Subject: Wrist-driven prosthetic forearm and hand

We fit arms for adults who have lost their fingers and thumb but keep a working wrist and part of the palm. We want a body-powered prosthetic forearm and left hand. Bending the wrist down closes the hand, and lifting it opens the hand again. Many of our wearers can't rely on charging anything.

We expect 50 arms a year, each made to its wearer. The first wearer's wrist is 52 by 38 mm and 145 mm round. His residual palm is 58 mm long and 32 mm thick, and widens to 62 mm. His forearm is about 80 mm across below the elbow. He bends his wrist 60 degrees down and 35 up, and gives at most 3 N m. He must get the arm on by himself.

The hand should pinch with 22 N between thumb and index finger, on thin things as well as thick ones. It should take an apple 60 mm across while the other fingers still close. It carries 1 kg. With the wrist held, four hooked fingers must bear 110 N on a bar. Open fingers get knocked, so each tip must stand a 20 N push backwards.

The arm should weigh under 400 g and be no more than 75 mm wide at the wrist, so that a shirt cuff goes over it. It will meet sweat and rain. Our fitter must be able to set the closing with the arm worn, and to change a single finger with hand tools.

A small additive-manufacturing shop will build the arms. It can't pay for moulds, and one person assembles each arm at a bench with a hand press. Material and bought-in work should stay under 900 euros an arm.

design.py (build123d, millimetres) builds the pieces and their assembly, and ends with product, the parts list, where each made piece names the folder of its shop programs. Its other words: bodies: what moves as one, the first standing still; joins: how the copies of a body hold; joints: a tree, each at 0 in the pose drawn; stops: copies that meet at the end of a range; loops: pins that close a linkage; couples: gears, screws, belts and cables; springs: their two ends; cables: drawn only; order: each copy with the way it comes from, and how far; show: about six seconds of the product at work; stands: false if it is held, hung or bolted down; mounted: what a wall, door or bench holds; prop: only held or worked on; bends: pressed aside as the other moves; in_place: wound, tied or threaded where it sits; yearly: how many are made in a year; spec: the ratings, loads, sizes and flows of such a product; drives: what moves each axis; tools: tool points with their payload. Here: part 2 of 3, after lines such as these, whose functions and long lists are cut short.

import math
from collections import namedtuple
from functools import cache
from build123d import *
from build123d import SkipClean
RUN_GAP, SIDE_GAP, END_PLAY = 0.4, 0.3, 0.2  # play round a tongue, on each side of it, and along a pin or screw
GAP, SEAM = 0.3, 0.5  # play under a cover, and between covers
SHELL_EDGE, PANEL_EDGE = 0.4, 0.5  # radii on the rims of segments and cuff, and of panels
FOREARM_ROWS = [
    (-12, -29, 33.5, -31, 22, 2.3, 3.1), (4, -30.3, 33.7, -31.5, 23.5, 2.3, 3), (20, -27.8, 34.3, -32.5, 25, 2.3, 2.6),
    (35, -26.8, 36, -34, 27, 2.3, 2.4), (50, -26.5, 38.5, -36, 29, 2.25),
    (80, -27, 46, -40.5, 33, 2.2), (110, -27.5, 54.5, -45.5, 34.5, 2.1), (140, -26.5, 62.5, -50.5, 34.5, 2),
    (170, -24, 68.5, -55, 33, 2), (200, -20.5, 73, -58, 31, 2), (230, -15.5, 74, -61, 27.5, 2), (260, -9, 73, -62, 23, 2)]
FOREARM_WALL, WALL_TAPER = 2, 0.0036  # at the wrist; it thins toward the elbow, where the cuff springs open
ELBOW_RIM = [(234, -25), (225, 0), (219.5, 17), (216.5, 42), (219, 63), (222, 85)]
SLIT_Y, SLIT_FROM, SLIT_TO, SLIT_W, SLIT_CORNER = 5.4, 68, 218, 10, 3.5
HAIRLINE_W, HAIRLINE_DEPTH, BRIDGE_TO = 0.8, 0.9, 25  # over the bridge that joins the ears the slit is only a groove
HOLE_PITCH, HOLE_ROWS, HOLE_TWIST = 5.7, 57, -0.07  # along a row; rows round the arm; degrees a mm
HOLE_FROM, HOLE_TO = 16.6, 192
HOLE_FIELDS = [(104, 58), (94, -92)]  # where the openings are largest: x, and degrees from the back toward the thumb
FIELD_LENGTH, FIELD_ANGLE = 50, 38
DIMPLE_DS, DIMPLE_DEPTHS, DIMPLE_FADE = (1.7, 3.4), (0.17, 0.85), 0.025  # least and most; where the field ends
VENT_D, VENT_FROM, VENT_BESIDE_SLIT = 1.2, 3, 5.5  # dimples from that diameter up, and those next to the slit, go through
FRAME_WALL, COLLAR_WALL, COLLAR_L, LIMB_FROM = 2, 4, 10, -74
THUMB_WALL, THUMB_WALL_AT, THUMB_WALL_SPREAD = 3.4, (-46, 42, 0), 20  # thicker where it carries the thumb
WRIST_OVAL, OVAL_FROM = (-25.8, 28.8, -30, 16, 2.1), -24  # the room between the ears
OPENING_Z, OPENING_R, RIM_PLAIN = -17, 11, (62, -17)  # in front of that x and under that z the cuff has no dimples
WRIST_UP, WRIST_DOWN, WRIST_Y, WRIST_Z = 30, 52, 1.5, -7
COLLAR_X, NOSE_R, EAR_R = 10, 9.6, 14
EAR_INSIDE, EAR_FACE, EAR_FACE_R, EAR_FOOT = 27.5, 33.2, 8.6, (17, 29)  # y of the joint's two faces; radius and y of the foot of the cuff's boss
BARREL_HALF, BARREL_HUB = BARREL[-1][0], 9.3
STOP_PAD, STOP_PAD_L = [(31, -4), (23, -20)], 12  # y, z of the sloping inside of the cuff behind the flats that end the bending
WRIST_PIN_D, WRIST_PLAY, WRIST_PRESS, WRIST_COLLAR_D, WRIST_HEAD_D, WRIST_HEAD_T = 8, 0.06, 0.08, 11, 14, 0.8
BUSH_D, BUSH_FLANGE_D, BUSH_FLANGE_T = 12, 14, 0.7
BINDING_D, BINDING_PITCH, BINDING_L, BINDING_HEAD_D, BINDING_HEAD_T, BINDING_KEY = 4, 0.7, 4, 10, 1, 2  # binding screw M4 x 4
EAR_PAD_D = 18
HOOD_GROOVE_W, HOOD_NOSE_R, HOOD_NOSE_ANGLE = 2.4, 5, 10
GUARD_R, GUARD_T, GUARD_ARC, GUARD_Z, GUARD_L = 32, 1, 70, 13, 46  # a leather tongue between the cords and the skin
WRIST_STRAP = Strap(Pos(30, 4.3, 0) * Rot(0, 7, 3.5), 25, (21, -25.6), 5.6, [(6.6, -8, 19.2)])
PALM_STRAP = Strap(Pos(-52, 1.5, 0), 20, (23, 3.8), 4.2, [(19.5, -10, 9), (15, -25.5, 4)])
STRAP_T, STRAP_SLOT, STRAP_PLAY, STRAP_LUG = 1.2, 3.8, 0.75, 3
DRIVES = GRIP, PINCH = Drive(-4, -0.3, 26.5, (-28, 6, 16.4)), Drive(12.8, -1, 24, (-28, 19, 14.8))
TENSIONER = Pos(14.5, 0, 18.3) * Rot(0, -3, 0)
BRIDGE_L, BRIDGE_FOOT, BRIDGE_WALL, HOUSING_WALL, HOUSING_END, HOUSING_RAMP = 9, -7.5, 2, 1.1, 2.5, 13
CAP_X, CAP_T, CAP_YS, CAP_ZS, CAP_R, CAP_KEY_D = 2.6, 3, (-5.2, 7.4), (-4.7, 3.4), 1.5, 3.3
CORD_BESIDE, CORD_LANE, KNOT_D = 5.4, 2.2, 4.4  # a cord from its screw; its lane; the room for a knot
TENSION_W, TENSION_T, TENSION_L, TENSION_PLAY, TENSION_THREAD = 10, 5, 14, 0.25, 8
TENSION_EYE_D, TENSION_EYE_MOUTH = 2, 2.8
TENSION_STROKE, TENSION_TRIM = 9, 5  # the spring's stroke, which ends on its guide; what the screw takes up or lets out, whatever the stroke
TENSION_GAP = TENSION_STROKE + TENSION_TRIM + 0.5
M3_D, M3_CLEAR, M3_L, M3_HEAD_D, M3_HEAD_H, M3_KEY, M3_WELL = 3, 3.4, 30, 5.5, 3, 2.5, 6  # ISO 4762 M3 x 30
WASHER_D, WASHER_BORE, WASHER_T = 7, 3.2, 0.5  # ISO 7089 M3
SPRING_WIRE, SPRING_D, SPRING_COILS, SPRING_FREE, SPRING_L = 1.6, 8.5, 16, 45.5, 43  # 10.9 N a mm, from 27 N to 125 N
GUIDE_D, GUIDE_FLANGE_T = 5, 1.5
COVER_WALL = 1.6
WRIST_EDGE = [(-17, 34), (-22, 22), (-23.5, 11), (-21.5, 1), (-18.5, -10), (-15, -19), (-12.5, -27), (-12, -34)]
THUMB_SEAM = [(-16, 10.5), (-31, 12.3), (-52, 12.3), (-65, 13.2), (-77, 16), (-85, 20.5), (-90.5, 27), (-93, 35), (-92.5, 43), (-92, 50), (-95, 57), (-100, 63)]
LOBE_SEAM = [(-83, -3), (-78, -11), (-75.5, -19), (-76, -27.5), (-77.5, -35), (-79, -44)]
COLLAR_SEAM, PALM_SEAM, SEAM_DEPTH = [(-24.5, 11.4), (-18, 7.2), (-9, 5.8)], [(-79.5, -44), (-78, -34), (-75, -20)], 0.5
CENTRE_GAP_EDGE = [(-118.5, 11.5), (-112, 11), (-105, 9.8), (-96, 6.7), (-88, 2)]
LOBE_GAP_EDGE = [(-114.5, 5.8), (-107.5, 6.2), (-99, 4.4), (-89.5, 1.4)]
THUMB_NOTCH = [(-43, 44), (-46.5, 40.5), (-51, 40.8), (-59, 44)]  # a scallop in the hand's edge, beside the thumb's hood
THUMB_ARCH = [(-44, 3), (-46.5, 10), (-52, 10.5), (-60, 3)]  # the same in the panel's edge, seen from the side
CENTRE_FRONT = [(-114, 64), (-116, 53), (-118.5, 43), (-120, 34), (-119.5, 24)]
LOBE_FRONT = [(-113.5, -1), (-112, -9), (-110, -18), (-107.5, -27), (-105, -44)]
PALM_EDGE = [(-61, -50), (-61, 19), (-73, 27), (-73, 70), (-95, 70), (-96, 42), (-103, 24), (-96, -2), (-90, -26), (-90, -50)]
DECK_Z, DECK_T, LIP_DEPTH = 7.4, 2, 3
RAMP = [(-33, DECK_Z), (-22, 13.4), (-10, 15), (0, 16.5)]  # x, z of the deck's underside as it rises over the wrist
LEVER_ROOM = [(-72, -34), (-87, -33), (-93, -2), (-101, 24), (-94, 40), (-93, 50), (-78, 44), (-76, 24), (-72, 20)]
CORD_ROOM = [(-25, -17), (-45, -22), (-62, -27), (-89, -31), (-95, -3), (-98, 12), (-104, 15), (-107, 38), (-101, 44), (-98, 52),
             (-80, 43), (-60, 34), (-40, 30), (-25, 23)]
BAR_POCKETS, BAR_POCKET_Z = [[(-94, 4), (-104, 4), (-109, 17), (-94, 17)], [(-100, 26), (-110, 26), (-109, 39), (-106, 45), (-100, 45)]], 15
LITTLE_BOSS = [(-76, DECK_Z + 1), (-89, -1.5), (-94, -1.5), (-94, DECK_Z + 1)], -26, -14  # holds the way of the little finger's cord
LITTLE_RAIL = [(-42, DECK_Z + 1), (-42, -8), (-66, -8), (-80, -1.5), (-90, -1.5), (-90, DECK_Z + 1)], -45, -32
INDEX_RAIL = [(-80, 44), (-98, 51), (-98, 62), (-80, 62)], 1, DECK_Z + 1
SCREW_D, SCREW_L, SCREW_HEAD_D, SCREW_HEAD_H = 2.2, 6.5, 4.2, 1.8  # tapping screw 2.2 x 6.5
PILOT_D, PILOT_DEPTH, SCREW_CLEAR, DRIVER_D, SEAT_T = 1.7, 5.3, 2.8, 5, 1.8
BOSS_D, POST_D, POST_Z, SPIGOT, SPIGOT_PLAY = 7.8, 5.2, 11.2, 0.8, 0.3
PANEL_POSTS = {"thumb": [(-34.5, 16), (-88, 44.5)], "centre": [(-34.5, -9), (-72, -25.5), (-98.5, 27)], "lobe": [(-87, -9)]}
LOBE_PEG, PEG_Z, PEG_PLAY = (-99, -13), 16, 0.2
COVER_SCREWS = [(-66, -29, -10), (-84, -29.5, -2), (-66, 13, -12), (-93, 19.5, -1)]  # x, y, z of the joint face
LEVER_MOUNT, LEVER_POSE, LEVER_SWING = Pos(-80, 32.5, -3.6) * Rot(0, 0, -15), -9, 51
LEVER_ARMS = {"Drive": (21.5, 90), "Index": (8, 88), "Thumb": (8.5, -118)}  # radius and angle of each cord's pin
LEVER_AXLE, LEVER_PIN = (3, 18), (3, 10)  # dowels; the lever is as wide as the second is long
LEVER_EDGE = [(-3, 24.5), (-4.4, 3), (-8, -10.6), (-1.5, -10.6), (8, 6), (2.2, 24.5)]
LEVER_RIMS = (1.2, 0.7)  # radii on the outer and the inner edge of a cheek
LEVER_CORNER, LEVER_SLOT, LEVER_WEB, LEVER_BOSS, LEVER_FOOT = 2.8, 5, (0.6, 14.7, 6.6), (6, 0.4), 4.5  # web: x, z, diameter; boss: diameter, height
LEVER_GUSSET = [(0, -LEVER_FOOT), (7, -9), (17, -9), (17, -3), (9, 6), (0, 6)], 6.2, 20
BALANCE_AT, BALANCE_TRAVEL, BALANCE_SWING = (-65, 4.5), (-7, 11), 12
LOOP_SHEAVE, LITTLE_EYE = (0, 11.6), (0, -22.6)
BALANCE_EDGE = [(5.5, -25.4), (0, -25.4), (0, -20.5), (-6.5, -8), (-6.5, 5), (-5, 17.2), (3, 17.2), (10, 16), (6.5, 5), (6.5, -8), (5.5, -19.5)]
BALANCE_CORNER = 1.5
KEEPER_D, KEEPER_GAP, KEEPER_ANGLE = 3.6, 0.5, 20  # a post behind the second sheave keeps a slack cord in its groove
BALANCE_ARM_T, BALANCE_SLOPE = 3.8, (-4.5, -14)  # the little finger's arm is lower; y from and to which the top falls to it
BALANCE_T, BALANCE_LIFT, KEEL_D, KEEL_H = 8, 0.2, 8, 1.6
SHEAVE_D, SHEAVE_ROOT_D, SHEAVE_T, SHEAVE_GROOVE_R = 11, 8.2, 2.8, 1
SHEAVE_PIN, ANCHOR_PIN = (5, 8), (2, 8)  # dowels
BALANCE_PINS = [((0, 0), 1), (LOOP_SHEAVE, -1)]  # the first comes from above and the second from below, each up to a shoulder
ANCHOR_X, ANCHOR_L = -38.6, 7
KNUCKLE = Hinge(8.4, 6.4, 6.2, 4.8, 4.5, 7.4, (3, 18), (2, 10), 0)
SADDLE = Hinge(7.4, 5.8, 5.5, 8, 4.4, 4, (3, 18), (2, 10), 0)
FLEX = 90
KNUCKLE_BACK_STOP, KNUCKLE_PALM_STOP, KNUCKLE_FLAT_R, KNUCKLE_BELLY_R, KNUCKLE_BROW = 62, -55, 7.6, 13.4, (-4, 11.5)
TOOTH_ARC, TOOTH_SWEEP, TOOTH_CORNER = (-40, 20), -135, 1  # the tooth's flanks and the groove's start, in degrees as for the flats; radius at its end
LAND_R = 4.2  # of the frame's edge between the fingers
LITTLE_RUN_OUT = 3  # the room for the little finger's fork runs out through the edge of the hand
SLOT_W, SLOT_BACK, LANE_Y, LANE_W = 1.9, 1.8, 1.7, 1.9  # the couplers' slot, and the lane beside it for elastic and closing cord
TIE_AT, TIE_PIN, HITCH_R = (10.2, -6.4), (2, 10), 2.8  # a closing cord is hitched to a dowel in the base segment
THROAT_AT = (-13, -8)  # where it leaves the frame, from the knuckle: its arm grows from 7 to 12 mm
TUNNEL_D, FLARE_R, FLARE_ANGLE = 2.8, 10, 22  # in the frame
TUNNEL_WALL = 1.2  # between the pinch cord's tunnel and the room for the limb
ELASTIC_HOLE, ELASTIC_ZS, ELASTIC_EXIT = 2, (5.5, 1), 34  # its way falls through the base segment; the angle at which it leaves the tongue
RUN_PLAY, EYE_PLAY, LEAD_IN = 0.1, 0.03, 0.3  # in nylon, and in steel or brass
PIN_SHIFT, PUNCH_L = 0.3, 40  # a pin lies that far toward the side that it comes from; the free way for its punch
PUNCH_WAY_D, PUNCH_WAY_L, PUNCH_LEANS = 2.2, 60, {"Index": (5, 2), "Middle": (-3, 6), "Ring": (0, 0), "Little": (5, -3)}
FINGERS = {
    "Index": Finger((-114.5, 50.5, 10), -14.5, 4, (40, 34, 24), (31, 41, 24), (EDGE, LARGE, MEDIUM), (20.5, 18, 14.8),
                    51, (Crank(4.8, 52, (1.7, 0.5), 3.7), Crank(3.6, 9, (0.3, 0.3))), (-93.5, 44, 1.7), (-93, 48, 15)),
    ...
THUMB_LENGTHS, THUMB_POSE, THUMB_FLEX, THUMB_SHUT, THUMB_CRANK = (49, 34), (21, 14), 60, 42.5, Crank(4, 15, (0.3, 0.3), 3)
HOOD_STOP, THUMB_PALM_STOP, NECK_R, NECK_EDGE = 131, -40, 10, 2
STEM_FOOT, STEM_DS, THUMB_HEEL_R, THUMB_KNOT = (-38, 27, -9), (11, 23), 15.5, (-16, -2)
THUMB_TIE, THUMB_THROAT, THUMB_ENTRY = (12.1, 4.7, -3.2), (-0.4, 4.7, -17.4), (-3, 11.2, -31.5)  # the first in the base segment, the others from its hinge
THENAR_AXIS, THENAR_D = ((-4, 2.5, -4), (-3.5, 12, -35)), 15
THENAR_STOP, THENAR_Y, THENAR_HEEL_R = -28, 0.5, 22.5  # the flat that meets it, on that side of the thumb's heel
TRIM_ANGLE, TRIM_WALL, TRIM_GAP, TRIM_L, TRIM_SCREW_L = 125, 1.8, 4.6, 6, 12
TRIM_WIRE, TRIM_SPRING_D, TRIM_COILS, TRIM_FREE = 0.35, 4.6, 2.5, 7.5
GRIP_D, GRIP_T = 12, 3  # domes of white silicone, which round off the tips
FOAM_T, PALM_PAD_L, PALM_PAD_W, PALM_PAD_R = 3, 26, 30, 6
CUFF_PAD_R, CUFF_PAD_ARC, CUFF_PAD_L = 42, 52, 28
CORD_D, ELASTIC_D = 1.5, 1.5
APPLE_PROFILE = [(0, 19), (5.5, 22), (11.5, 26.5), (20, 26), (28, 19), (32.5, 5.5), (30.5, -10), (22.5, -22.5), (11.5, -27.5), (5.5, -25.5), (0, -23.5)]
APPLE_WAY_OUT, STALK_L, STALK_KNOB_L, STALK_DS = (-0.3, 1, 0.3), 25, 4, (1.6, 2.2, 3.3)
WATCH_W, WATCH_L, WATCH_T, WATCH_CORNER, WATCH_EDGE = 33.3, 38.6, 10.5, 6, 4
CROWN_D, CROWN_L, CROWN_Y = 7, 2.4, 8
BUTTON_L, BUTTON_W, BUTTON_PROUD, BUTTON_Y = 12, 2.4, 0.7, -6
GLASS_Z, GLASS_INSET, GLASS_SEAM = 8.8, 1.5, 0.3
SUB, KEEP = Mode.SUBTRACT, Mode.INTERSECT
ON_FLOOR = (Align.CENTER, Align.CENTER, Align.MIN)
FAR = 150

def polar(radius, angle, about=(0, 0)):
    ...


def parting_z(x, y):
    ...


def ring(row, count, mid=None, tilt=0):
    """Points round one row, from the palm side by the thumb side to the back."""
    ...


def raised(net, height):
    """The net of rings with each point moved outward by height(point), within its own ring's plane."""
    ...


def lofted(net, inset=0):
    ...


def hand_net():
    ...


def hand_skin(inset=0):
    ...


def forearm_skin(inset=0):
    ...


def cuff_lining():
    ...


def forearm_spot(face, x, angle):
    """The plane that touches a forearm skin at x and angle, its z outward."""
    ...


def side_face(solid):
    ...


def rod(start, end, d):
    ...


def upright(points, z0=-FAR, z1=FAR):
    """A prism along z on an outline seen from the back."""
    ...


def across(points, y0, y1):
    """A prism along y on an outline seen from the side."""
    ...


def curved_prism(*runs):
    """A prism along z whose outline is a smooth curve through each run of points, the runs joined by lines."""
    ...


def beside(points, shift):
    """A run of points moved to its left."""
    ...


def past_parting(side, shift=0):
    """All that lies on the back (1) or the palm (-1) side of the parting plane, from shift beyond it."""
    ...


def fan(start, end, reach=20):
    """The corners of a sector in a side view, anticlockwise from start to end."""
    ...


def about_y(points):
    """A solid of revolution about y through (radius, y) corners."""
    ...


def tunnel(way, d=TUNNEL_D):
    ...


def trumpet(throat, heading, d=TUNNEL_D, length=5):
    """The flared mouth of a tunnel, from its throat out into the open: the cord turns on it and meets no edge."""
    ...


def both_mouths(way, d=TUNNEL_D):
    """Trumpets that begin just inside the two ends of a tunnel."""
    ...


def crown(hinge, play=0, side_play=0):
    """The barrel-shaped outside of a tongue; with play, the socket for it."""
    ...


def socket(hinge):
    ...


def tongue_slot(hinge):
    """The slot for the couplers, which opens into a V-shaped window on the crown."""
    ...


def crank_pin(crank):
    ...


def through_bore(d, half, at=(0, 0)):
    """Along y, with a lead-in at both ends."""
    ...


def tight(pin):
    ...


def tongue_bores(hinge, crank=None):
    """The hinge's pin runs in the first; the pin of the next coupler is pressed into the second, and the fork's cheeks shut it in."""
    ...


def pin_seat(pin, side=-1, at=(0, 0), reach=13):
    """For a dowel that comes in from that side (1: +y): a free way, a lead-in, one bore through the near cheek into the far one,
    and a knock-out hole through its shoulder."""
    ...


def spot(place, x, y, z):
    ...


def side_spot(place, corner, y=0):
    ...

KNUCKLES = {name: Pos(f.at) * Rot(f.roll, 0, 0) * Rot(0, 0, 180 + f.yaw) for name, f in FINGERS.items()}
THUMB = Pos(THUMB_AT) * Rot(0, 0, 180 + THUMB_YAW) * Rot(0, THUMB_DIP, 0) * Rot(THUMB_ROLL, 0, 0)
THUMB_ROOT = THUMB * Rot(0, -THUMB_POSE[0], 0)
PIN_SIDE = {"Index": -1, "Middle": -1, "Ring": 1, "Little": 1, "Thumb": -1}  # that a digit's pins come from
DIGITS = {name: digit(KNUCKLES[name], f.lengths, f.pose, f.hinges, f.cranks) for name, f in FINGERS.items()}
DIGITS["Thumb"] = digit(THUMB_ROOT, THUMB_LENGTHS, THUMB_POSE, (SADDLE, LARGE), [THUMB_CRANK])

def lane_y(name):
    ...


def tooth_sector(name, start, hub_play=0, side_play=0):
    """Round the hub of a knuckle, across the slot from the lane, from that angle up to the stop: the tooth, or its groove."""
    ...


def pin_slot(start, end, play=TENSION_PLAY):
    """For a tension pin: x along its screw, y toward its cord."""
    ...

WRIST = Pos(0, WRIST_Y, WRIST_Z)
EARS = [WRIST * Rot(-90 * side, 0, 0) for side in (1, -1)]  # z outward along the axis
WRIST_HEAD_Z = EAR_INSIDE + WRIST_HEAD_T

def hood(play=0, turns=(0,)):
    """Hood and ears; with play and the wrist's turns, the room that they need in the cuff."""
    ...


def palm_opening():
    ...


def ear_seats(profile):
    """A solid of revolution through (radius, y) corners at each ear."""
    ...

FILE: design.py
def make_ear_pad():
    with BuildPart() as pad:
        Cylinder(EAR_PAD_D / 2, GUARD_T, align=ON_FLOOR)
    return pad.part


def socket_screw(d, length, head_d, head_h, key, key_depth):
    with BuildPart() as screw:
        Cylinder(head_d / 2, head_h, align=ON_FLOOR)
        chamfer(screw.edges().sort_by(Axis.Z)[-1], LEAD_IN)
        Cylinder(d / 2, length, align=(Align.CENTER, Align.CENTER, Align.MAX))
        with BuildSketch(Plane.XY.offset(head_h)):
            RegularPolygon(key / 2, 6, major_radius=False)
        extrude(amount=-key_depth, mode=SUB)
    return screw.part


def make_wrist_screw():
    return socket_screw(BINDING_D, BINDING_L, BINDING_HEAD_D, BINDING_HEAD_T, BINDING_KEY, 1.5)


def cord_y(drive):
    return drive.y + CORD_BESIDE


def hood_groove(drive):
    """Keeps a drive cord at its radius; the floor curves away at the lip."""
    floor = drive.arm - CORD_D / 2
    nose = polar(floor - HOOD_NOSE_R, 90 + HOOD_NOSE_ANGLE)
    with BuildPart() as groove:
        with BuildSketch(Plane.XZ.offset(WRIST_Y - cord_y(drive))):
            Polygon((1, 15), (1, 35), (-COLLAR_X, 35), (-COLLAR_X, 15), align=None)
            with BuildSketch(mode=SUB):
                Circle(floor)
                Polygon(*fan(90 + HOOD_NOSE_ANGLE, 180, 35), align=None, mode=KEEP)
                Circle(floor - HOOD_NOSE_R)
                with Locations(nose):
                    Circle(HOOD_NOSE_R)
        extrude(amount=HOOD_GROOVE_W / 2, both=True)
    return WRIST * groove.part


# ---- Forearm

def perforation():
    """Staggered dimples, largest on both flanks, that fade toward the slit and the ends; and the vents through them."""
    face, dimples, vents = side_face(forearm_skin()), [], []
    for row in range(HOLE_ROWS):
        for k in range(int((HOLE_TO - HOLE_FROM) / HOLE_PITCH)):
            x = HOLE_FROM + (k + row % 2 / 2) * HOLE_PITCH
            angle = 360 * (row + 0.5) / HOLE_ROWS - 180 + HOLE_TWIST * x
            strength = max(math.exp(-((x - x0) / FIELD_LENGTH) ** 2 - ((angle - a0) / FIELD_ANGLE) ** 2) for x0, a0 in HOLE_FIELDS)
            if strength < DIMPLE_FADE:
                continue
            plane = forearm_spot(face, x, angle)
            d, depth = (least + (most - least) * strength for least, most in (DIMPLE_DS, DIMPLE_DEPTHS))
            off_slit = max(SLIT_Y - plane.origin.Y, plane.origin.Y - slit_edge(x)) if plane.origin.Z > 0 else FAR
            if off_slit < 2 or x < RIM_PLAIN[0] and plane.origin.Z < RIM_PLAIN[1]:
                continue
            radius = d * d / (8 * depth) + depth / 2
            beside_slit = off_slit < VENT_BESIDE_SLIT and x > SLIT_FROM and plane.origin.Y > SLIT_Y
            if not beside_slit:
                dimples.append(Solid.make_sphere(radius, Plane(plane.offset(radius - depth).origin, plane.z_dir, plane.x_dir)))
            if beside_slit or d >= VENT_FROM:
                vents.append(Solid.make_cylinder(VENT_D / 2, FOREARM_WALL + 1, plane.offset(-FOREARM_WALL - 0.5)))
    return dimples, vents


def slit_edge(x):
    """The y of the slit's edge on the thumb's side."""
    return SLIT_Y + HAIRLINE_W + (SLIT_W - HAIRLINE_W) * max(x - SLIT_FROM, 0) / (SLIT_TO - SLIT_FROM)


def nose_relief():
    """What the hand's collar sweeps: two flats, the stops, and the round nose between them."""
    def on_flat(angle, along):
        return polar(along, angle - 90, polar(COLLAR_X, angle))
    up, down = 180 - WRIST_UP, 180 + WRIST_DOWN
    with BuildPart() as swept:
        with BuildSketch(Plane.XZ):
            with BuildLine():
                ThreePointArc(polar(NOSE_R, up + 5), polar(NOSE_R, 190), polar(NOSE_R, down - 5))
                Polyline(polar(NOSE_R, down - 5), on_flat(down, -4), on_flat(down, -40), (-20, -40), (-20, 45),
                         on_flat(up, 42), on_flat(up, 4), polar(NOSE_R, up + 5))
            make_face()
        extrude(amount=40, both=True)
    return WRIST * swept.part


def elbow_relief():
    """The open end, and on the back the slit with its rounded corners."""
    beyond = FOREARM_ROWS[-1][0] + 10
    with BuildPart() as opening:
        for side in (1, -1):
            with BuildSketch() as outline:
                with BuildLine():
                    Spline(*ELBOW_RIM)
                    Polyline(ELBOW_RIM[-1], (beyond, ELBOW_RIM[-1][1]), (beyond, ELBOW_RIM[0][1]), ELBOW_RIM[0])
                make_face()
                if side > 0:
                    Polygon((BRIDGE_TO, SLIT_Y), (beyond - 1, SLIT_Y), *((x, slit_edge(x)) for x in (beyond - 1, SLIT_FROM, BRIDGE_TO)), align=None)
                    with Locations((BRIDGE_TO, SLIT_Y + HAIRLINE_W / 2)):
                        Circle(HAIRLINE_W / 2)
                    fillet(outline.vertices().sort_by_distance((SLIT_TO, SLIT_Y + SLIT_W / 2, 0))[:2], SLIT_CORNER)
            extrude(amount=FAR, dir=(0, 0, side))
    return opening.part


def drive_place(drive):
    """On the tensioner's front face, x along a drive's screw."""
    return TENSIONER * Pos(0, drive.y, drive.z)


# Along a drive: the cord pulls the pin forward, so that the screw's head presses on the spring through a washer and the guide's flange.
SPRING_X = CAP_X + CAP_T
WASHER_X = SPRING_X + SPRING_L + GUIDE_FLANGE_T
SCREW_X = WASHER_X + WASHER_T + M3_HEAD_H
PIN_X = SCREW_X + HOUSING_END + TENSION_GAP
WELL_D = SPRING_D + 2 * TENSION_PLAY


def housing(drive):
    """Hollow over spring and pin. Its rear end rises to the cuff's wall as a ramp, so that the hand slides past."""
    below, end = WELL_D / 2 + HOUSING_WALL, PIN_X + TENSION_L + TENSION_TRIM
    under_pin = TENSION_T / 2 + TENSION_PLAY + HOUSING_WALL
    with BuildPart() as block:
        with BuildSketch(Plane.XZ.offset(below)):
            Polygon((0, -below), (SCREW_X, -below), (PIN_X, -under_pin), (end, -under_pin), (end + HOUSING_RAMP, 16), (0, 16), align=None)
        extrude(amount=-below - under_pin - TENSION_W + TENSION_T)
        add(upright([(SCREW_X, -below), (PIN_X, -under_pin), (FAR, -under_pin), (FAR, -10), (SCREW_X, -10)]), mode=SUB)
        fillet([edge for edge in block.edges() if edge.center().X > 1 and edge.center().Z < 15], HOUSING_WALL)
        with Locations((BRIDGE_L + BRIDGE_WALL, HOUSING_WALL - under_pin, under_pin)):
            Box(end + HOUSING_RAMP, TENSION_W + 2 * TENSION_PLAY, 16, align=Align.MIN, mode=SUB)
    return drive_place(drive) * block.part


def cap_outline(play=0, foot=CAP_ZS[0]):
    with BuildSketch() as outline:
        with Locations((CAP_YS[0] - play, foot)):
            Rectangle(CAP_YS[1] - CAP_YS[0] + 2 * play, CAP_ZS[1] + play - foot, align=Align.MIN)
        fillet(vertices().group_by(Axis.Y)[-1], CAP_R + play)
    return outline.sketch


def housing_bores(drive):
    """The way in under the roof, the pocket for the cap, the well for spring and screw with the cord's lane beside it, and the slot for the pin."""
    with BuildPart() as bores:
        add([rod((-1, 0, 0), (SCREW_X, 0, 0), WELL_D), rod((SCREW_X, 0, 0), (SCREW_X + HOUSING_END, 0, 0), M3_CLEAR),
             pin_slot(SCREW_X + HOUSING_END, PIN_X + TENSION_L + TENSION_TRIM + HOUSING_RAMP)])
        with BuildSketch(Plane.YZ.offset(-1)):
            SlotCenterPoint((CORD_BESIDE - 0.7, 0), (CORD_BESIDE, 0), CORD_LANE)
        extrude(amount=PIN_X)
        add(trumpet((CAP_X + 1, CORD_BESIDE, 0), (-1, 0, 0), CORD_LANE))
        with BuildSketch(Plane.YZ.offset(CAP_X)):
            add(cap_outline(END_PLAY, -15))
        extrude(amount=CAP_T + END_PLAY)
        add(rod((-TENSIONER.position.X, 0, 0), (LEAD_IN, 0, 0), WELL_D + END_PLAY))
    return drive_place(drive) * bores.part


def make_tension_cap():
    """Slides into its pocket from below and takes the pull of a cord; the guard shuts it in. The key passes through it."""
    with BuildPart() as cap:
        with BuildSketch(Plane.YZ):
            add(cap_outline())
            Circle(CAP_KEY_D / 2, mode=SUB)
            SlotCenterPoint((CORD_BESIDE, CAP_ZS[1]), (CORD_BESIDE, 0), CORD_LANE, mode=SUB)
        extrude(amount=CAP_T)
    return cap.part


def make_spring_guide():
    """Keeps the spring straight. Its tip meets the cap at the end of the stroke, wherever the screw has drawn the pin."""
    with BuildPart() as guide:
        Cylinder(GUIDE_D / 2, GUIDE_FLANGE_T + SPRING_L - TENSION_STROKE, align=ON_FLOOR)
        chamfer(guide.edges().sort_by(Axis.Z)[-1], END_PLAY)
        Cylinder(SPRING_D / 2, GUIDE_FLANGE_T, align=ON_FLOOR)
        Hole(CAP_KEY_D / 2)
    return guide.part


def bridge():
    """Joins the two sides of the cuff over the wrist."""
    y0, y1 = GRIP.y + CAP_YS[0] - BRIDGE_WALL, PINCH.y + CAP_YS[1] + BRIDGE_WALL
    return TENSIONER * across([(0, BRIDGE_FOOT), (BRIDGE_L, BRIDGE_FOOT), (BRIDGE_L, 12), (0, 12)], y0, y1)


def guard_seat():
    """Hollows the underside of the bridge, where the guard is glued on."""
    return rod((0, WRIST_Y, GUARD_Z - GUARD_R), (2 * BRIDGE_TO, WRIST_Y, GUARD_Z - GUARD_R), 2 * GUARD_R)


def strap_section(strap, out):
    """Taut round the limb and the two bars, that far outside them."""
    half = sorted([(*strap.bar, strap.bar_d / 2), *strap.arcs], key=lambda arc: arc[1])
    arcs = [((y, z), r + out) for y, z, r in half + [(-y, z, r) for y, z, r in half[::-1]]]
    normals = [math.degrees(math.atan2(b[1] - a[1], b[0] - a[0]) - math.acos((r - s) / math.dist(a, b))) for (a, r), (b, s) in zip(arcs, arcs[1:] + arcs[:1])]
    with BuildSketch() as section:
        with BuildLine():
            bends = [CenterArc(centre, r, normals[k - 1], (normals[k] - normals[k - 1]) % 360) for k, (centre, r) in enumerate(arcs)]
            for k, bend in enumerate(bends):
                Line(bends[k - 1] @ 1, bend @ 0)
        make_face()
    return section.sketch


def strap_loop(strap):
    with BuildPart() as loop:
        with BuildSketch(Plane.YZ):
            add(strap_section(strap, STRAP_T))
            add(strap_section(strap, 0), mode=SUB)
        extrude(amount=strap.width)
    return loop.part


def make_wrist_strap():
    """Runs over the back of the wrist and holds it down in the cuff: it takes the reaction of the grip."""
    return strap_loop(WRIST_STRAP)


def make_palm_strap():
    """Hangs from the deck, and carries both pads: the palm bends the hand down by it."""
    return strap_loop(PALM_STRAP)


def strap_bars(strap):
    with BuildPart() as bars:
        with BuildSketch(Plane.YZ.offset(strap.width / 2)):
            with Locations((0, strap.bar[1])), GridLocations(2 * strap.bar[0], 0, 2, 1):
                Circle(strap.bar_d / 2)
        extrude(amount=strap.width / 2 + STRAP_PLAY + STRAP_LUG + strap.bar_d / 2, both=True)
        fillet(bars.edges().filter_by(GeomType.CIRCLE), strap.bar_d / 2 - 0.5)
    return (strap.place * bars.part).solids()


def strap_slots():
    """Through the cuff's wall, round each bar."""
    (y, z), r = WRIST_STRAP.bar, WRIST_STRAP.bar_d / 2
    return [WRIST_STRAP.place * rod((-STRAP_PLAY, side * y, z), (WRIST_STRAP.width + STRAP_PLAY, side * y, z), 2 * (r + STRAP_T + STRAP_SLOT)) for side in (1, -1)]


def strap_lugs():
    """Carry the palm strap's bars under the deck."""
    (y, z), width = PALM_STRAP.bar, PALM_STRAP.width
    with BuildPart() as lugs:
        with Locations((width / 2, 0, z)), GridLocations(width + 2 * STRAP_PLAY + STRAP_LUG, 2 * y, 2, 2):
            Box(STRAP_LUG, PALM_STRAP.bar_d - SEAM, 10, align=ON_FLOOR)
    return (PALM_STRAP.place * lugs.part - across([(-FAR, DECK_Z + 1), *((x, z + 1) for x, z in RAMP), (0, 50), (-FAR, 50)], -70, 70)).solids()


def stop_pads():
    """Behind the flats that end the bending. They slope up from the cuff's wall, so that the limb meets no step."""
    (y0, z0), (y1, z1) = STOP_PAD
    def outline(x, side, out):
        return Wire.make_polygon([(x, side * y, z) for y, z in ((y0 + out, z0), (y1 + out, z1), (y1 + out, -30), (45, -30), (45, z0))])
    return [WRIST * Solid.make_loft([outline(x, side, out) for x, out in ((-5, 0), (STOP_PAD_L, 0), (2 * STOP_PAD_L, 6))], ruled=True) for side in (1, -1)]


def make_forearm_shell():
    hairline = upright([(-5, SLIT_Y), (BRIDGE_TO, SLIT_Y), (BRIDGE_TO, slit_edge(0)), (-5, slit_edge(0))], 10, 50)
    r, flange, shoulder = BUSH_D / 2, BUSH_FLANGE_D / 2 + RUN_PLAY, EAR_FACE - BUSH_FLANGE_T
    with BuildPart() as room:
        add(cuff_lining())
        for solids in ([ear * rod((0, 0, EAR_FOOT[1]), (0, 0, 40), 2 * EAR_R) for ear in EARS], stop_pads(),
                       bridge() + [housing(drive) for drive in DRIVES] - guard_seat()):
            add(solids, mode=SUB)
    with BuildPart() as shell:
        add(forearm_skin())
        add(ear_seats([(0, 22), (EAR_FOOT[0], 22), EAR_FOOT, (EAR_FACE_R, EAR_FACE), (0, EAR_FACE)]))
        add(room.part, mode=SUB)
        add([nose_relief(), elbow_relief(), palm_opening(), *strap_slots()], mode=SUB)
        fillet([edge for face in shell.faces().sort_by(SortBy.AREA)[-2:] for edge in face.edges() if edge.center().X > SLIT_TO - 10], SHELL_EDGE)
        add(strap_bars(WRIST_STRAP))
        add(hood(RUN_GAP, (-WRIST_UP, -WRIST_UP / 2, 0, WRIST_DOWN / 2, WRIST_DOWN)), mode=SUB)
        add(hairline - forearm_skin(HAIRLINE_DEPTH), mode=SUB)
        add([*map(housing_bores, DRIVES), *ear_seats([(0, 20), (r, 20), (r, shoulder), (flange, shoulder), (flange, 40), (0, 40)])], mode=SUB)
        with SkipClean():
            for cutters in perforation():
                add(cutters, mode=SUB)
    return shell.part


def flat_pin(length):
    """Of flat bar, so that it can't turn; tapped from x = 0, with the cord's eye alongside."""
    with BuildPart() as pin:
        with BuildSketch(Plane.YZ):
            with Locations(((TENSION_W - TENSION_T) / 2, 0)):
                RectangleRounded(TENSION_W, TENSION_T, 0.5)
        extrude(amount=length)
        chamfer(pin.faces().filter_by(Axis.X).edges(), LEAD_IN)
        with Locations(Pos(0, CORD_BESIDE, 0) * Rot(0, -90, 0), Pos(length, CORD_BESIDE, 0) * Rot(0, 90, 0)):
            CounterSinkHole(TENSION_EYE_D / 2, TENSION_EYE_MOUTH / 2, length / 2, counter_sink_angle=90)
        add(rod((0, 0, 0), (length, 0, 0), M3_D), mode=SUB)
        if length > TENSION_THREAD:
            add(rod((TENSION_THREAD, 0, 0), (length, 0, 0), WASHER_BORE), mode=SUB)
    return pin.part


def make_tension_pin():
    return flat_pin(TENSION_L)


def make_trim_pin():
    return flat_pin(TRIM_L)


def tube(d, bore, length):
    with BuildPart() as part:
        with BuildSketch():
            Circle(d / 2)
            Circle(bore / 2, mode=SUB)
        extrude(amount=length)
    return part.part


def make_tension_spring():
    """In series with each drive cord: when that cord's digits have met their load, it lets the wrist go on closing the others."""
    return tube(SPRING_D, SPRING_D - 2 * SPRING_WIRE, SPRING_L)


def make_trim_spring():
    """Keeps the trim screw's head on its seat, so that the screw can't shake round."""
    return tube(TRIM_SPRING_D, TRIM_SPRING_D - 2 * TRIM_WIRE, TRIM_GAP)


def make_washer():
    return tube(WASHER_D, WASHER_BORE, WASHER_T)


def make_tension_screw():
    return socket_screw(M3_D, M3_L, M3_HEAD_D, M3_HEAD_H, M3_KEY, 1.6)


def make_trim_screw():
    return socket_screw(M3_D, TRIM_SCREW_L, M3_HEAD_D, M3_HEAD_H, M3_KEY, 1.6)


# ---- Lever and balance

LEVER = LEVER_MOUNT * Rot(0, LEVER_POSE, 0)
DECK_TOP = DECK_Z + DECK_T
BALANCE = Pos(*BALANCE_AT, DECK_TOP + BALANCE_LIFT + BALANCE_T / 2)
SHEAVE_R = (SHEAVE_ROOT_D + CORD_D) / 2  # to the middle of the cord
ANCHOR = Pos(ANCHOR_X, BALANCE_AT[1] - SHEAVE_R, DECK_TOP + HITCH_R)
LITTLE_EYE_Z = (BALANCE_ARM_T - BALANCE_T) / 2


def lever_outline():
    with BuildSketch() as outline:
        Polygon(*LEVER_EDGE, align=None)
        fillet(vertices(), LEVER_CORNER)
    return outline.sketch


def make_pinch_lever():
    """Two cheeks and a web; the cords are hitched to three dowels between the cheeks, and leave over rounded edges."""
    half, (boss_d, boss_h) = LEVER_PIN[1] / 2, LEVER_BOSS
    with BuildPart() as lever:
        with BuildSketch(Plane.XZ.offset(LEVER_SLOT / 2)):
            add(lever_outline())
        extrude(amount=half - LEVER_SLOT / 2)
        for side, radius in zip((0, -1), LEVER_RIMS):
            fillet(lever.faces().sort_by(Axis.Y)[side].edges(), radius)
        with BuildSketch(Plane.XZ.offset(half)):
            Circle(boss_d / 2)
        extrude(amount=boss_h)
        with BuildSketch(Plane.XZ):
            with Locations(LEVER_WEB[:2]):
                Circle(LEVER_WEB[2] / 2)
        extrude(amount=LEVER_SLOT / 2)
        mirror(about=Plane.XZ)
        add([through_bore(LEVER_AXLE[0] + RUN_PLAY, half + boss_h), *(through_bore(tight(LEVER_PIN), half, polar(*arm)) for arm in LEVER_ARMS.values())], mode=SUB)
    return lever.part


def lever_housing():
    """Its outer wall takes the cords' side pull, and runs into the side of the frame."""
    with BuildPart() as block:
        with BuildSketch(Plane.XZ.offset(LEVER_AXLE[1] / 2 + 1)) as side:
            Polygon((-5, -LEVER_FOOT), (5, -LEVER_FOOT), (11, 13), (-8, 13), align=None)
            fillet(side.vertices().group_by(Axis.Y)[0], 4)
        extrude(amount=-30)
    return LEVER_MOUNT * block.part


def lever_sweep():
    """Its two ends stop the lever."""
    with BuildPart() as swept:
        with BuildSketch(Plane.XZ):
            Circle(LEVER_ARMS["Thumb"][0] + LEVER_CORNER + 1.2)
            Polygon(*fan(90 - LEVER_SWING, 90 + LEVER_SWING, LEVER_EDGE[0][1] + 1), align=None)
            for side in (1, -1):
                Polygon(*((x, z + (z > 10)) for x, z in LEVER_EDGE if z > 0), rotation=side * LEVER_SWING, align=None)
        extrude(amount=LEVER_PIN[1] / 2 + LEVER_BOSS[1] + SIDE_GAP, both=True)
    return LEVER_MOUNT * swept.part


def balance_pin_place(centre, side):
    """With y upward, as for a hinge."""
    return Pos(*centre, -side * PIN_SHIFT) * Rot(90, 0, 0)

def make_balance():
    """Two plates round the sheaves, and an arm for the little finger's cord, which is knotted behind it. Its keel runs in a slot of
    the deck. A rib of the centre panel keeps it down and its first dowel in; the deck keeps in the second."""
    half, (slope_from, slope_to) = BALANCE_T / 2, BALANCE_SLOPE
    with BuildPart() as balance:
        with BuildSketch():
            Polygon(*BALANCE_EDGE, align=None)
            fillet(vertices(), BALANCE_CORNER)
        extrude(amount=half, both=True)
        chamfer(balance.faces().filter_by(Axis.Z).edges(), LEAD_IN)
        with BuildSketch(Plane.YZ):
            Polygon((slope_from, half), (-30, half), (-30, BALANCE_ARM_T - half), (slope_to, BALANCE_ARM_T - half), align=None)
        extrude(amount=15, both=True, mode=SUB)
        with BuildSketch():
            with Locations((0, -SHEAVE_D / 2 - SEAM)):
                Rectangle(30, 30, align=(Align.CENTER, Align.MIN))
            with Locations(polar((SHEAVE_D + KEEPER_D) / 2 + KEEPER_GAP, KEEPER_ANGLE, LOOP_SHEAVE)):
                Circle(KEEPER_D / 2, mode=SUB)
        extrude(amount=SHEAVE_T / 2 + END_PLAY, both=True, mode=SUB)
        for centre, side in BALANCE_PINS:
            add(rod((*centre, -side * half), (*centre, -side * (half + KEEL_H)), KEEL_D))
            add(balance_pin_place(centre, side) * pin_seat(SHEAVE_PIN, side), mode=SUB)
        with Locations(Pos(*LITTLE_EYE, LITTLE_EYE_Z) * Rot(0, -90, 0)):
            CounterSinkHole(TENSION_EYE_D / 2, TENSION_EYE_D / 2 + END_PLAY, counter_sink_angle=90)
    return balance.part


def make_sheave():
    root = SHEAVE_ROOT_D / 2 + SHEAVE_GROOVE_R
    with BuildPart() as sheave:
        with BuildSketch(Plane.XZ):
            with Locations(((SHEAVE_PIN[0] + EYE_PLAY) / 2, 0)):
                Rectangle((SHEAVE_D - SHEAVE_PIN[0] - EYE_PLAY) / 2, SHEAVE_T, align=(Align.MIN, Align.CENTER))
            SlotCenterPoint((root + 2, 0), (root, 0), 2 * SHEAVE_GROOVE_R, mode=SUB)
        revolve(axis=Axis.Z)
    return sheave.part


def anchor_boss():
    """Two lugs on the deck, for the dowel that the grip cord ends on."""
    with BuildPart() as boss:
        with BuildSketch(Plane.XZ) as side:
            Polygon((-HITCH_R - 1, -4), (ANCHOR_L, -4), (ANCHOR_L / 2, HITCH_R), (-HITCH_R - 1, HITCH_R), align=None)
            fillet(side.vertices().group_by(Axis.Y)[-1], 2)
        extrude(amount=ANCHOR_PIN[1] / 2 + 1, both=True)
        Box(20, 2 * CORD_D, 20, mode=SUB)
    return ANCHOR * boss.part


# ---- Hand

def knuckle_outline(place, y, plumb):
    """What a finger sweeps in front of the knuckle bar, at y along its pin. Plumb outlines don't meet under the palm."""
    cheek, low = LAND_R, KNUCKLE_PALM_STOP - FLEX
    belly = polar(KNUCKLE_BELLY_R, low)
    drop = Vector(0, 0, -25) if plumb else spot(place, 0, 0, -25) - place.position
    upper = [(30, 17), (-4, 17), KNUCKLE_BROW, polar(KNUCKLE_FLAT_R, KNUCKLE_BACK_STOP), polar(cheek, KNUCKLE_BACK_STOP)]
    on = lambda corner: side_spot(place, corner, y)
    points = [on(polar(cheek, low)), on(belly), on(belly) + drop, on((30, belly[1])) + drop, *map(on, upper)]
    return Wire([Edge.make_three_point_arc(points[-1], on((cheek, 0)), points[0]), *(Edge.make_line(a, b) for a, b in zip(points, points[1:]))])


def knuckle_relief():
    """Square to each pin beside its finger, and blended from one finger to the next."""
    outlines = []
    for name, f in FINGERS.items():
        for side in (-1, 1):
            outer = (name, side) in (("Index", -1), ("Little", 1))
            outlines.append(knuckle_outline(KNUCKLES[name], side * (22 if outer else f.widths[0] / 2 + 0.1), not outer))
    return Solid.make_loft(outlines, ruled=True)


def knuckle_room(name):
    """Round a finger's fork, and over the window of its tongue."""
    f = FINGERS[name]
    hinge, half = f.hinges[0], f.widths[0] / 2 + 2 * SIDE_GAP
    run_out = LITTLE_RUN_OUT if name == "Little" else 0
    with BuildPart() as room:
        add(rod((0, -half, 0), (0, half + run_out, 0), 2 * (hinge.cheek + RUN_GAP)))
        add(across([(-SLOT_BACK, 0), (10, 0), (10, 15), (-SLOT_BACK, 15)], -hinge.half, hinge.half))
    return KNUCKLES[name] * room.part


def pin_ways(name):
    """Kept free beside a knuckle, for the reamer and for the punch that presses its two pins in."""
    root, side = DIGITS[name][0], PIN_SIDE[name]
    return [rod(side_spot(root.on, centre, side * root.hinge.half), side_spot(root.on, centre, side * PUNCH_L), d + 2 * GAP)
            for centre, (d, _) in (((0, 0), root.hinge.pin), (crank_pin(root.crank), root.hinge.link_pin))]


def punch_way(name):
    """From the knock-out hole of a finger's base segment out of the knuckle bar."""
    side, (back, up) = -PIN_SIDE[name], PUNCH_LEANS[name]
    mouth = KNUCKLES[name] * Pos(0, side * FINGERS[name].widths[0] / 2, 0) * Rot(side * up, 0, side * back)
    return mouth * rod((0, 0, 0), (0, side * PUNCH_WAY_L, 0), PUNCH_WAY_D)


def elastic_z(name):
    """An elastic passes over the hub of its digit's first tongue, and over the crank pin there."""
    root = DIGITS[name][0]
    return max(root.hinge.hub, crank_pin(root.crank)[1] + root.hinge.link_pin[0] / 2) + ELASTIC_D / 2


def root_lane(name):
    """In a tongue of the frame, beside its slot: under the crown for the elastic, and open on the palm side for the closing cord."""
    root, top = DIGITS[name][0], elastic_z(name) + ELASTIC_D / 2 + 0.1
    with BuildPart() as lane:
        with BuildSketch(Plane.XZ.offset(-lane_y(name))):
            Polygon((-SLOT_BACK, top), (-SLOT_BACK, -4), (-7, -6), (-7, -12), (12, -12), (12, 2), polar(root.hinge.crown, ELASTIC_EXIT), (3, top), align=None)
            Circle(root.hinge.hub, mode=SUB)
        extrude(amount=LANE_W / 2, both=True)
    return root.on * lane.part


def elastic_way(name):
    """Straight, from the tongue to the knot behind it."""
    knot = FINGERS[name].knot if name in FINGERS else side_spot(THUMB_ROOT, THUMB_KNOT, lane_y(name))
    return Edge.make_line(spot(DIGITS[name][0].on, -1, lane_y(name), elastic_z(name)), knot)


def cord_goal(name):
    """Where a digit's closing cord is pulled to, at half stroke."""
    if name in LEVER_ARMS:
        return side_spot(LEVER_MOUNT, polar(*LEVER_ARMS[name]))
    if name == "Little":
        return spot(BALANCE, *LITTLE_EYE, LITTLE_EYE_Z)
    return spot(BALANCE, *polar(SHEAVE_R, 90 if name == "Middle" else -90, LOOP_SHEAVE), 0)


def bar_way(name):
    """Of a finger's closing cord through the knuckle bar."""
    throat, entry = side_spot(KNUCKLES[name], THROAT_AT, lane_y(name)), Vector(FINGERS[name].entry)
    tie = side_spot(DIGITS[name][0].place, FINGERS[name].tie, lane_y(name))
    return Edge.make_spline([throat, entry], [(throat - tie).normalized(), (cord_goal(name) - entry).normalized()])


def hood_way(drive):
    """Straight, from a drive cord's groove under the collar to the deck."""
    start = spot(WRIST, 0, cord_y(drive) - WRIST_Y, 0) + Vector(polar(drive.arm, 90 + HOOD_NOSE_ANGLE)[0], 0, polar(drive.arm, 90 + HOOD_NOSE_ANGLE)[1])
    return Edge.make_line(start, drive.exit)


def thumb_way():
    """Of the thumb's closing cord, under the ball of the thumb."""
    throat, entry = spot(THUMB_ROOT, *THUMB_THROAT), spot(THUMB_ROOT, *THUMB_ENTRY)
    return Edge.make_spline([throat, entry], [(throat - spot(THUMB, *THUMB_TIE)).normalized(), (cord_goal("Thumb") - entry).normalized()])


def thenar():
    """The ball of the thumb: it covers the cord and braces the neck. Its flat meets the thumb's heel."""
    start, end = map(Vector, THENAR_AXIS)
    length, heel = (end - start).length, polar(THENAR_HEEL_R, THENAR_STOP - THUMB_FLEX)
    with BuildPart() as ball:
        with BuildSketch(Plane(start, end - start, (end - start).cross(Vector(-1, 0, 0)))):
            with BuildLine():
                ThreePointArc((0, 1), (length / 2, THENAR_D / 2), (length, 1))
                Polyline((length, 1), (length, 0), (0, 0), (0, 1))
            make_face()
        revolve(axis=Axis(start, end - start))
        add(across([(0, 0), heel, polar(20, -THUMB_FLEX, heel), (20, 0)], -20, 30), mode=SUB)
        add(rod((0, -20, 0), (0, 30, 0), 2 * (SADDLE.cheek + 3 * GAP)), mode=SUB)
        split(bisect_by=Plane.XZ.offset(-THENAR_Y - SIDE_GAP), keep=Keep.BOTTOM)
    return THUMB_ROOT * ball.part - palm_zone()


def thumb_relief():
    """What the thumb's base segment sweeps beside and in front of the frame's tongue."""
    heel = polar(THUMB_HEEL_R, THUMB_PALM_STOP - THUMB_FLEX)
    with BuildPart() as swept:
        with BuildSketch(Plane.XZ):
            Polygon((0, 0), heel, polar(45, -THUMB_FLEX, heel), (45, 25), (-14, 25), polar(16, HOOD_STOP), align=None)
        extrude(amount=12, both=True)
        with BuildSketch(Plane.XZ.offset(SADDLE.half), Plane.XZ.offset(-12)):
            Circle(SADDLE.cheek + 2 * GAP)
        extrude(amount=12 - SADDLE.half)
    return THUMB_ROOT * swept.part


def thumb_neck():
    """A knob that carries the thumb's tongue and its stops, on a conical stem."""
    with BuildPart() as knob:
        with BuildSketch(Plane.XZ):
            Circle(NECK_R)
        extrude(amount=SADDLE.half - SIDE_GAP, both=True)
        fillet(knob.edges().filter_by(GeomType.CIRCLE), NECK_EDGE)
    top = spot(THUMB, -1.5, 0, -1.5)
    way = Vector(STEM_FOOT) - top
    stem = Solid.make_cone(STEM_DS[0] / 2, STEM_DS[1] / 2, way.length, Plane(top, Vector(1, 0, 0).cross(way), way))
    return THUMB * knob.part + (stem & past_parting(-1, SEAM))


def thumb_notch():
    return curved_prism(THUMB_NOTCH) & past_parting(1, -3 * LIP_DEPTH)


def palm_zone(inset=0):
    """Where the palm cover lies."""
    with BuildPart() as zone:
        with BuildSketch():
            Polygon(*PALM_EDGE, align=None)
            fillet(vertices(), 4)
            if inset:
                offset(amount=-inset)
        extrude(amount=FAR, both=True)
    return zone.part


def panel_zone(inset=0):
    """Where the back panels lie: all in front of the collar."""
    edge = [(x - inset, y) for x, y in WRIST_EDGE]
    return curved_prism(edge, [(edge[-1][0], -50)], [(-FAR, -50)], [(-FAR, 70)], [(edge[0][0], 70)])


def seam_groove(run, side):
    """On the back (1) or in the palm (-1)."""
    wall = curved_prism(beside(run, HAIRLINE_W / 2), beside(run, -HAIRLINE_W / 2)[::-1])
    return (wall & past_parting(side)) - hand_skin(SEAM_DEPTH)


def frame_wall(point):
    """From the skin to the room for the limb: more under the panels, toward the collar and over the thumb."""
    under_panels = (1 + math.tanh((point.Z - parting_z(point.X, point.Y)) / LIP_DEPTH + 1.3)) / 2
    near_collar = math.exp(-(min(point.X + COLLAR_X, 0) / COLLAR_L) ** 2)
    near_thumb = math.exp(-((point - Vector(THUMB_WALL_AT)).length / THUMB_WALL_SPREAD) ** 4)
    return FRAME_WALL + max(COVER_WALL * under_panels, (COLLAR_WALL - FRAME_WALL) * near_collar) + (THUMB_WALL - FRAME_WALL) * near_thumb


def limb_room():
    """For the wearer's wrist and palm, under the deck."""
    with BuildPart() as room:
        add(lofted([line for line in raised(hand_net(), lambda point: -frame_wall(point)) if line[0].X > LIMB_FROM - 10]))
        add(across([(LIMB_FROM, -50), (-COLLAR_X, -50), (-COLLAR_X, 50), (LIMB_FROM, 50)], -70, 70), mode=KEEP)
        add(lofted([ring((x, *WRIST_OVAL), 24) for x in (OVAL_FROM, COLLAR_X)]))
        add(across([(-FAR, DECK_Z), *RAMP, (0, 50), (-FAR, 50)], -70, 70), mode=SUB)
    return room.part


def make_hand_frame():
    """Carries knuckles, thumb, lever and wrist ears. A deck parts the room for the wearer's palm from the cords above it."""
    posts = [p for group in PANEL_POSTS.values() for p in group]
    roots = {name: segments[0] for name, segments in DIGITS.items()}
    with BuildPart() as seats:
        add([panel_zone() & past_parting(1), palm_zone() & past_parting(-1)])
        add(hand_skin(COVER_WALL + GAP), mode=SUB)
    bosses = [lever_housing(), across(*LITTLE_RAIL), upright(*INDEX_RAIL), LEVER_MOUNT * across(*LEVER_GUSSET),
              *(rod((x, y, z), (x, y, DECK_Z + 1), BOSS_D) for x, y, z in COVER_SCREWS)]
    with BuildPart() as front_room:
        add(palm_zone() & past_parting(-1, LIP_DEPTH))
        add(upright(LEVER_ROOM, -FAR / 3, DECK_Z))
        add(bosses, mode=SUB)
        add(across(*LITTLE_BOSS), mode=SUB)
    with BuildPart() as cord_room:
        add([upright(CORD_ROOM, DECK_TOP, 50), *(upright(pocket, BAR_POCKET_Z, 50) for pocket in BAR_POCKETS)])
        add(across([*((x, z + DECK_T) for x, z in RAMP), (0, 0), (RAMP[0][0], 0)], -70, 70), mode=SUB)
        add([anchor_boss(), *(rod((x, y, DECK_Z), (x, y, POST_Z + SPIGOT), BOSS_D) for x, y in posts)], mode=SUB)
    post_seat = [(0, -50), (DRIVER_D / 2, -50), (DRIVER_D / 2, -SEAT_T), (SCREW_CLEAR / 2, -SEAT_T), (SCREW_CLEAR / 2, 0),
                 (POST_D / 2 + SPIGOT_PLAY, 0), (POST_D / 2 + SPIGOT_PLAY, 30), (0, 30)]

    with BuildPart() as frame:
        add(hand_skin())
        split(bisect_by=Plane.YZ.offset(-COLLAR_X), keep=Keep.BOTTOM)
        add(seats.part, mode=SUB)
        add(seam_groove(COLLAR_SEAM, 1), mode=SUB)
        add(knuckle_relief(), mode=SUB)
        add([hood(), thumb_neck()])
        add(thumb_relief(), mode=SUB)
        add(thenar())
        add([front_room.part, cord_room.part], mode=SUB)
        add([palm_opening(), lever_sweep(), thumb_notch()], mode=SUB)
        # Tongues
        add([knuckle_room(name) for name in FINGERS], mode=SUB)
        add([root.on * crown(root.hinge) for root in roots.values()])
        add([root.on * tongue_slot(root.hinge) for root in roots.values()], mode=SUB)
        add([root_lane(name) for name in roots], mode=SUB)
        add([KNUCKLES[name] * tooth_sector(name, TOOTH_SWEEP, side_play=SIDE_GAP) for name in FINGERS], mode=SUB)
        # Cord ways, and the slot for the balance's keel
        add([*(tunnel(bar_way(name)) for name in FINGERS), *(tunnel(elastic_way(name), ELASTIC_HOLE) for name in DIGITS),
             *(hood_groove(drive) for drive in DRIVES)], mode=SUB)
        add(tunnel(thumb_way()), mode=SUB)
        add(both_mouths(thumb_way())[0], mode=SUB)
        add([mouth for name in FINGERS for mouth in both_mouths(bar_way(name))], mode=SUB)
        add([tunnel(hood_way(drive)) for drive in DRIVES], mode=SUB)
        add([trumpet(hood_way(PINCH) @ 0.7, hood_way(PINCH) % 1), rod(elastic_way("Thumb") @ 0.55, elastic_way("Thumb") @ 0.98, KNOT_D)], mode=SUB)
        with BuildSketch(Plane(BALANCE)):
            SlotCenterPoint((sum(BALANCE_TRAVEL) / 2, 0), (BALANCE_TRAVEL[1] - SIDE_GAP, 0), KEEL_D + 2 * SIDE_GAP)
        extrude(amount=DECK_Z - 0.5 - BALANCE.position.Z, mode=SUB)
        # Pin holes
        r, head, pad = WRIST_COLLAR_D / 2, WRIST_HEAD_D / 2 + RUN_PLAY, BARREL_HUB + GAP
        add(ear_seats([(0, 20), (pad, 20), (pad, EAR_INSIDE), (head, EAR_INSIDE), (head, WRIST_HEAD_Z), (r, WRIST_HEAD_Z), (r, 35), (0, 35)]), mode=SUB)
        add([LEVER_MOUNT * pin_seat(LEVER_AXLE, 1, reach=2 * PUNCH_L),
             ANCHOR * pin_seat(ANCHOR_PIN, reach=PUNCH_L), *(root.on * bore for root in roots.values() for bore in tongue_bores(root.hinge, root.crank))], mode=SUB)
        for ways in zip(*map(pin_ways, FINGERS)):
            add(list(ways), mode=SUB)
        for name in FINGERS:
            add(punch_way(name), mode=SUB)
        # Seats of the panels' posts, and pilots for the palm cover's screws
        add([*(Pos(x, y, POST_Z) * Rot(90, 0, 0) * about_y(post_seat) for x, y in posts),
             rod((*LOBE_PEG, PEG_Z), (*LOBE_PEG, 40), POST_D + 2 * PEG_PLAY),
             *(rod((x, y, z), (x, y, z + PILOT_DEPTH), PILOT_D) for x, y, z in COVER_SCREWS)], mode=SUB)
        # The room for the limb, and the bars for its strap
        with SkipClean():
            add(limb_room() - bosses - tunnel(hood_way(PINCH), TUNNEL_D + 2 * TUNNEL_WALL), mode=SUB)
            add([*strap_bars(PALM_STRAP), *strap_lugs()])
    return frame.part


@cache
def back_shell():
    """The skin of the back of the hand, from which the three panels are cut."""
    with BuildPart() as shell:
        add(hand_skin())
        add(panel_zone(SEAM) & past_parting(1, SEAM / 2), mode=KEEP)
        add(hand_skin(COVER_WALL), mode=SUB)
    return shell.part


def back_panel(outline, posts, knuckles=(), pegs=(), ribs=()):
    with BuildPart() as panel:
        add(back_shell())
        add(outline, mode=KEEP)
        fillet(side_face(panel.part).edges(), PANEL_EDGE)
        for name in knuckles:
            add(KNUCKLES[name] * socket(FINGERS[name].hinges[0]), mode=SUB)
            add(KNUCKLES[name] * rod((0, -13, 0), (0, 13, 0), 2 * (KNUCKLE.cheek + RUN_GAP)), mode=SUB)
        for (x, y), foot in [(p, POST_Z) for p in posts] + [(p, PEG_Z + 1) for p in pegs]:
            with BuildPart(mode=Mode.PRIVATE) as post:
                add(rod((x, y, foot), (x, y, 50), POST_D))
                chamfer(post.edges().sort_by(Axis.Z)[0], LEAD_IN)
                add(hand_skin(COVER_WALL / 2), mode=KEEP)
            add(post.part)
        for rib in ribs:
            add(rib & hand_skin(COVER_WALL / 2))
        add([rod((x, y, POST_Z), (x, y, POST_Z + PILOT_DEPTH), PILOT_D) for x, y in posts], mode=SUB)
    return panel.part


def make_thumb_panel():
    return back_panel(curved_prism(beside(THUMB_SEAM, -SEAM / 2), [(0, 70)]) - Rot(90, 0, 0) * curved_prism(THUMB_ARCH), PANEL_POSTS["thumb"])


def make_centre_panel():
    lobe = CENTRE_GAP_EDGE + beside(LOBE_SEAM, SEAM / 2)
    outline = curved_prism(beside(THUMB_SEAM, SEAM / 2), CENTRE_FRONT + lobe[:1], lobe, [(0, -44)])
    x0, x1, z = BALANCE_TRAVEL[0] + LOOP_SHEAVE[0], BALANCE_TRAVEL[1], BALANCE_T / 2 + GAP
    rib = BALANCE * across([(x0, z), (x1, z), (x1, 30), (x0, 30)], -COVER_WALL / 2, COVER_WALL / 2)
    return back_panel(outline, PANEL_POSTS["centre"], ("Index", "Middle"), ribs=[rib])


def make_lobe_panel():
    edge = LOBE_GAP_EDGE + beside(LOBE_SEAM, -SEAM / 2)
    return back_panel(curved_prism(edge, (edge[:1] + LOBE_FRONT)[::-1]), PANEL_POSTS["lobe"], ("Ring", "Little"), [LOBE_PEG])


def make_palm_cover():
    with BuildPart() as room:
        add(hand_skin(COVER_WALL))
        add([rod((x, y, -40), (x, y, z), BOSS_D) for x, y, z in COVER_SCREWS], mode=SUB)
    with BuildPart() as cover:
        add(hand_skin())
        add(palm_zone(GAP) & past_parting(-1, SEAM / 2), mode=KEEP)
        add(room.part, mode=SUB)
        add(seam_groove(PALM_SEAM, -1), mode=SUB)
        for x, y, z in COVER_SCREWS:
            add([rod((x, y, -40), (x, y, z - SEAT_T), DRIVER_D), rod((x, y, z - SEAT_T), (x, y, z), SCREW_CLEAR)], mode=SUB)
    return cover.part


# ---- Pads and screws

def make_grip_pad():
    with BuildPart() as pad:
        with BuildSketch(Plane.XZ):
            with BuildLine():
                TangentArc((0, GRIP_T), (GRIP_D / 2, 0), tangent=(1, 0))
                Polyline((GRIP_D / 2, 0), (0, 0), (0, GRIP_T))
            make_face()
        revolve(axis=Axis.Z)
    return pad.part


def make_palm_pad():
    with BuildPart() as pad:
        with BuildSketch():
            RectangleRounded(PALM_PAD_L, PALM_PAD_W, PALM_PAD_R)
        extrude(amount=FOAM_T)
    return pad.part


def curved_strip(radius, thickness, arc, length):
    """As it lies in the cuff: its glued side touches z = 0, and it curls toward -z."""
    with BuildPart() as strip:
        with BuildSketch(Plane.YZ):
            with Locations((0, -radius)):
                Circle(radius)
                Circle(radius - thickness, mode=SUB)
                Polygon(*fan(90 - arc / 2, 90 + arc / 2, 2 * radius), align=None, mode=KEEP)
        extrude(amount=length / 2, both=True)
    return strip.part


def make_cuff_pad():
    return curved_strip(CUFF_PAD_R, FOAM_T, CUFF_PAD_ARC, CUFF_PAD_L)


def make_wrist_guard():
    return curved_strip(GUARD_R, GUARD_T, GUARD_ARC, GUARD_L)


def make_cover_screw():
    with BuildPart() as screw:
        with BuildSketch(Plane.XZ):
            Polygon((0, -SCREW_L), (0.2, -SCREW_L), (SCREW_D / 2, 0.8 * SCREW_D - SCREW_L), (SCREW_D / 2, 0), (SCREW_HEAD_D / 2, 0),
                    (SCREW_HEAD_D / 2, 1), (1.4, SCREW_HEAD_H), (0, SCREW_HEAD_H), align=None)
        revolve(axis=Axis.Z)
        with BuildSketch(Plane.XY.offset(SCREW_HEAD_H)):
            Rectangle(2.2, 0.5)
            Rectangle(0.5, 2.2)
        extrude(amount=-1, mode=SUB)
    return screw.part


# ---- Props

def make_apple():
    with BuildPart() as apple:
        with BuildSketch(Plane.XZ):
            with BuildLine():
                Spline(*APPLE_PROFILE)
                Line(APPLE_PROFILE[-1], APPLE_PROFILE[0])
            make_face()
        revolve(axis=Axis.Z)
        with Locations((0, 0, APPLE_PROFILE[0][1] - 1)):
            Cone(STALK_DS[0] / 2, STALK_DS[1] / 2, STALK_L, align=ON_FLOOR)
            with Locations((0, 0, STALK_L - STALK_KNOB_L)):
                Cone(STALK_DS[0] / 2, STALK_DS[2] / 2, STALK_KNOB_L, align=ON_FLOOR)
    return apple.part


def make_watch():
    with BuildPart() as case:
        with BuildSketch():
            RectangleRounded(WATCH_W, WATCH_L, WATCH_CORNER)
        extrude(amount=WATCH_T)
        fillet(case.faces().filter_by(Axis.Z).edges(), WATCH_EDGE)
        with BuildSketch(Plane.XY.offset(GLASS_Z)):
            Rectangle(WATCH_W + 2, WATCH_L + 2)
            RectangleRounded(WATCH_W - 2 * GLASS_INSET, WATCH_L - 2 * GLASS_INSET, WATCH_CORNER - GLASS_INSET, mode=SUB)
        extrude(amount=GLASS_SEAM, mode=SUB)
        add(rod((0, CROWN_Y, WATCH_T / 2), (WATCH_W / 2 + CROWN_L, CROWN_Y, WATCH_T / 2), CROWN_D))
        with BuildSketch(Plane.YZ):
            with Locations((BUTTON_Y, WATCH_T / 2)):
                SlotOverall(BUTTON_L, BUTTON_W)
        extrude(amount=WATCH_W / 2 + BUTTON_PROUD)
    return case.part
